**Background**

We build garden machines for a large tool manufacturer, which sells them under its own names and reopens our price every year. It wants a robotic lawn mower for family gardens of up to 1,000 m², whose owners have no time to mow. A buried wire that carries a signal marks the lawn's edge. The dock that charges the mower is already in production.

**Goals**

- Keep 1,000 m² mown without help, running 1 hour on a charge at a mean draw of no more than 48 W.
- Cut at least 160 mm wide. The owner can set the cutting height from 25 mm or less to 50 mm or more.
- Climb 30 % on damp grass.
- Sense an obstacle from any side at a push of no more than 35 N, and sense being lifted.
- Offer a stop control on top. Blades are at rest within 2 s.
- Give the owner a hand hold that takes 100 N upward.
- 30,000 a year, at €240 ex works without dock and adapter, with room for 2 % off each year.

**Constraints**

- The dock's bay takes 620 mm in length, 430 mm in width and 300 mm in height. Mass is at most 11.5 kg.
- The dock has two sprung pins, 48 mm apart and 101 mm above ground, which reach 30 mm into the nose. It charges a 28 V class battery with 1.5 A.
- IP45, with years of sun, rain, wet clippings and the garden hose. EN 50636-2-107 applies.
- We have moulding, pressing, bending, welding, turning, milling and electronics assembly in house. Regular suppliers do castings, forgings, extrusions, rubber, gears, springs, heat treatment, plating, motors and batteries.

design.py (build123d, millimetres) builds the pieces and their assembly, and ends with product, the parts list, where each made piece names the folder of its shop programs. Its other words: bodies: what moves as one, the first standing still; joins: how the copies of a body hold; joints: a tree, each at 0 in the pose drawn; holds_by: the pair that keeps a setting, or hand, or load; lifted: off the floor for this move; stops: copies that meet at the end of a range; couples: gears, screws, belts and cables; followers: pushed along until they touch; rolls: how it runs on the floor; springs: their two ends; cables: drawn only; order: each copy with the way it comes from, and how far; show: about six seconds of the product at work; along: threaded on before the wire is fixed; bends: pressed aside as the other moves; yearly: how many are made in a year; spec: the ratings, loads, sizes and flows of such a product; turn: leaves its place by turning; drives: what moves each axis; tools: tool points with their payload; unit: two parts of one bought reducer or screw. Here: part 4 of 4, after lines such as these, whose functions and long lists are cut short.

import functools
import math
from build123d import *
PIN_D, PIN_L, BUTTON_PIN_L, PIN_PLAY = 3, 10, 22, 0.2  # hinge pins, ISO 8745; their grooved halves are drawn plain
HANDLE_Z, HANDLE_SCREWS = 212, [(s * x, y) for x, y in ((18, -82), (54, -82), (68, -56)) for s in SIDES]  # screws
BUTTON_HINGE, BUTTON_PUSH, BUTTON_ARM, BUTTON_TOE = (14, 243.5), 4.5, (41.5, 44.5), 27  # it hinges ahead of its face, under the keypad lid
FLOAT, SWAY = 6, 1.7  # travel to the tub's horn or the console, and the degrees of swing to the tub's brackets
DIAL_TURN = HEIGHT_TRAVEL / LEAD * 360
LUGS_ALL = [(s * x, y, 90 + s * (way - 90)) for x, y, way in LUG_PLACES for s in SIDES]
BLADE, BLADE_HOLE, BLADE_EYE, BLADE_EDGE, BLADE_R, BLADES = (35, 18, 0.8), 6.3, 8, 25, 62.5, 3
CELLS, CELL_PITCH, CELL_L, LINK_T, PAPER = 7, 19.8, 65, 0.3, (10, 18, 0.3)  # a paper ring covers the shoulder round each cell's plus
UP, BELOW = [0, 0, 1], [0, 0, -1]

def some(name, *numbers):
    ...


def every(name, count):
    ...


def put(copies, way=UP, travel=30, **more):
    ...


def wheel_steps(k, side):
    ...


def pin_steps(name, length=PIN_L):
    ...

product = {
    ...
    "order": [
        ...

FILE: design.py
        {"group": "housing", "steps": [
            {"put": ["Housing-1"]}, put("Catch magnet-4"), put(every("Rain washer", 2)), put(every("Rain electrode", 2)), put(every("Rain terminal", 2), BELOW, 130), put(every("Rain nut", 2), BELOW, 130), put("USB socket-1"),
            put("Display pane-1"), put("Keypad-1"),  # its tail hangs through the tray, and is plugged in from below once the board is on
            put("@panel", BELOW, 130), put(every("Panel screw", 4), BELOW, 130), put("@sensor 3", BELOW), put(some("Sensor screw", 5, 6), BELOW),
            put(every("Button spring", 2)), put("@button"), *pin_steps("Button pin", BUTTON_PIN_L), put("@lid"), *pin_steps("Lid pin"), put("Housing seal-1", BELOW, 50)]},
        put("@housing", UP, 110), put(every("Housing screw", len(LUGS_ALL))), put("Handle-1", UP, 90), put(every("Handle screw", len(HANDLE_SCREWS))),
        put("Detent spring-1"), put("Detent ball-1"), put("Dial-1"), put("Dial washer-1"), put("Dial screw-1"),
        put("Disc hub-1", BELOW), put("Set screw-1", (1, 0, 0), 20), put("Shield-1", BELOW), put(every("Shield screw", 3), BELOW),
        {"group": "disc", "steps": [{"put": ["Disc-1"]}, put(every("Disc insert", BLADES), BELOW), put(every("Blade", BLADES), BELOW), put(every("Blade screw", BLADES), BELOW)]},
        put("@disc", BELOW), put(every("Disc screw", 3), BELOW),
        *({"group": f"cell {k}", "steps": [{"put": [f"Cell-{k}"]}, put(f"Cell ring-{k}", UP if k % 2 else BELOW)]} for k in range(1, CELLS + 1)),
        {"group": "cells", "steps": [{"put": ["Cell holder-1"]}, *(put(f"@cell {k}") for k in range(1, CELLS + 1)), put("Cell holder-2"),
                                     put([*some("Cell link", 2, 4, 6), "Cell tab-1"], BELOW), put([*some("Cell link", 1, 3, 5), "Cell tab-2"]), put("Protection board-1")]},
        {"group": "pack lid", "steps": [{"put": ["Battery lid-1"]}, put(some("Battery pad", 1, 2), BELOW), put(some("Battery pad", 3, 4))]},
        {"group": "battery", "steps": [{"put": ["Battery case-1"]}, put("@cells", UP, 90), put("@pack lid")]},
        put("@battery", BELOW, 100), put("Battery gasket-1", BELOW), put("Battery cover-1", BELOW), put(every("Cover screw", 4), BELOW),
        # Each post is moulded round its insert, not pushed onto it
        *(step for k in range(1, 5) for step in ({"group": f"post {k}", "steps": [{"put": [f"Post insert-{k}"]}, put(f"Post-{k}")]}, put(f"@post {k}"))), put(every("Post screw", 4), BELOW, 40),
        *wheel_steps(1, -1), *wheel_steps(2, 1),
        {"group": "shell", "steps": [{"put": ["Shell-1"]}, put(every("Socket", 4), BELOW, 160), put(every("Socket screw", 4), BELOW, 160), put("Bump magnet-1", BELOW, 190), put("Catch magnet-2"), put("@hood"), *pin_steps("Hood pin")]},
        put("@shell", UP, 230),
    ],
    "show": [
        {"move": {"hood": 100, "keypad lid": 90}, "seconds": 0.8},
        {"move": {"dial": DIAL_TURN / 2}, "seconds": 0.6},
        {"move": {"dial": -DIAL_TURN / 4}, "seconds": 0.8},
        {"move": {"hood": 0, "keypad lid": 0}, "seconds": 0.6},
        {"move": {"roll": 600, "disc": 2160}, "seconds": 2, "steady": True},
        {"move": {"bump.slide": -FLOAT}, "seconds": 0.2},
        {"move": {"bump.slide": 0, "roll": 350, "disc": 3240, "left caster.turn": 180, "right caster.turn": -180}, "seconds": 1.2},
        {"move": {"stop": BUTTON_PUSH}, "seconds": 0.3},
    ],
    "spec": {"size": [550, 385, 265], "grams": 10200, "volts": 28, "watts": 48, "ip": 45, "run_hours": 1,
             "loads": [{"on": "Handle-1", "newtons": 100, "way": UP, "at": [0, -120, HANDLE_Z - 3]}]},
}
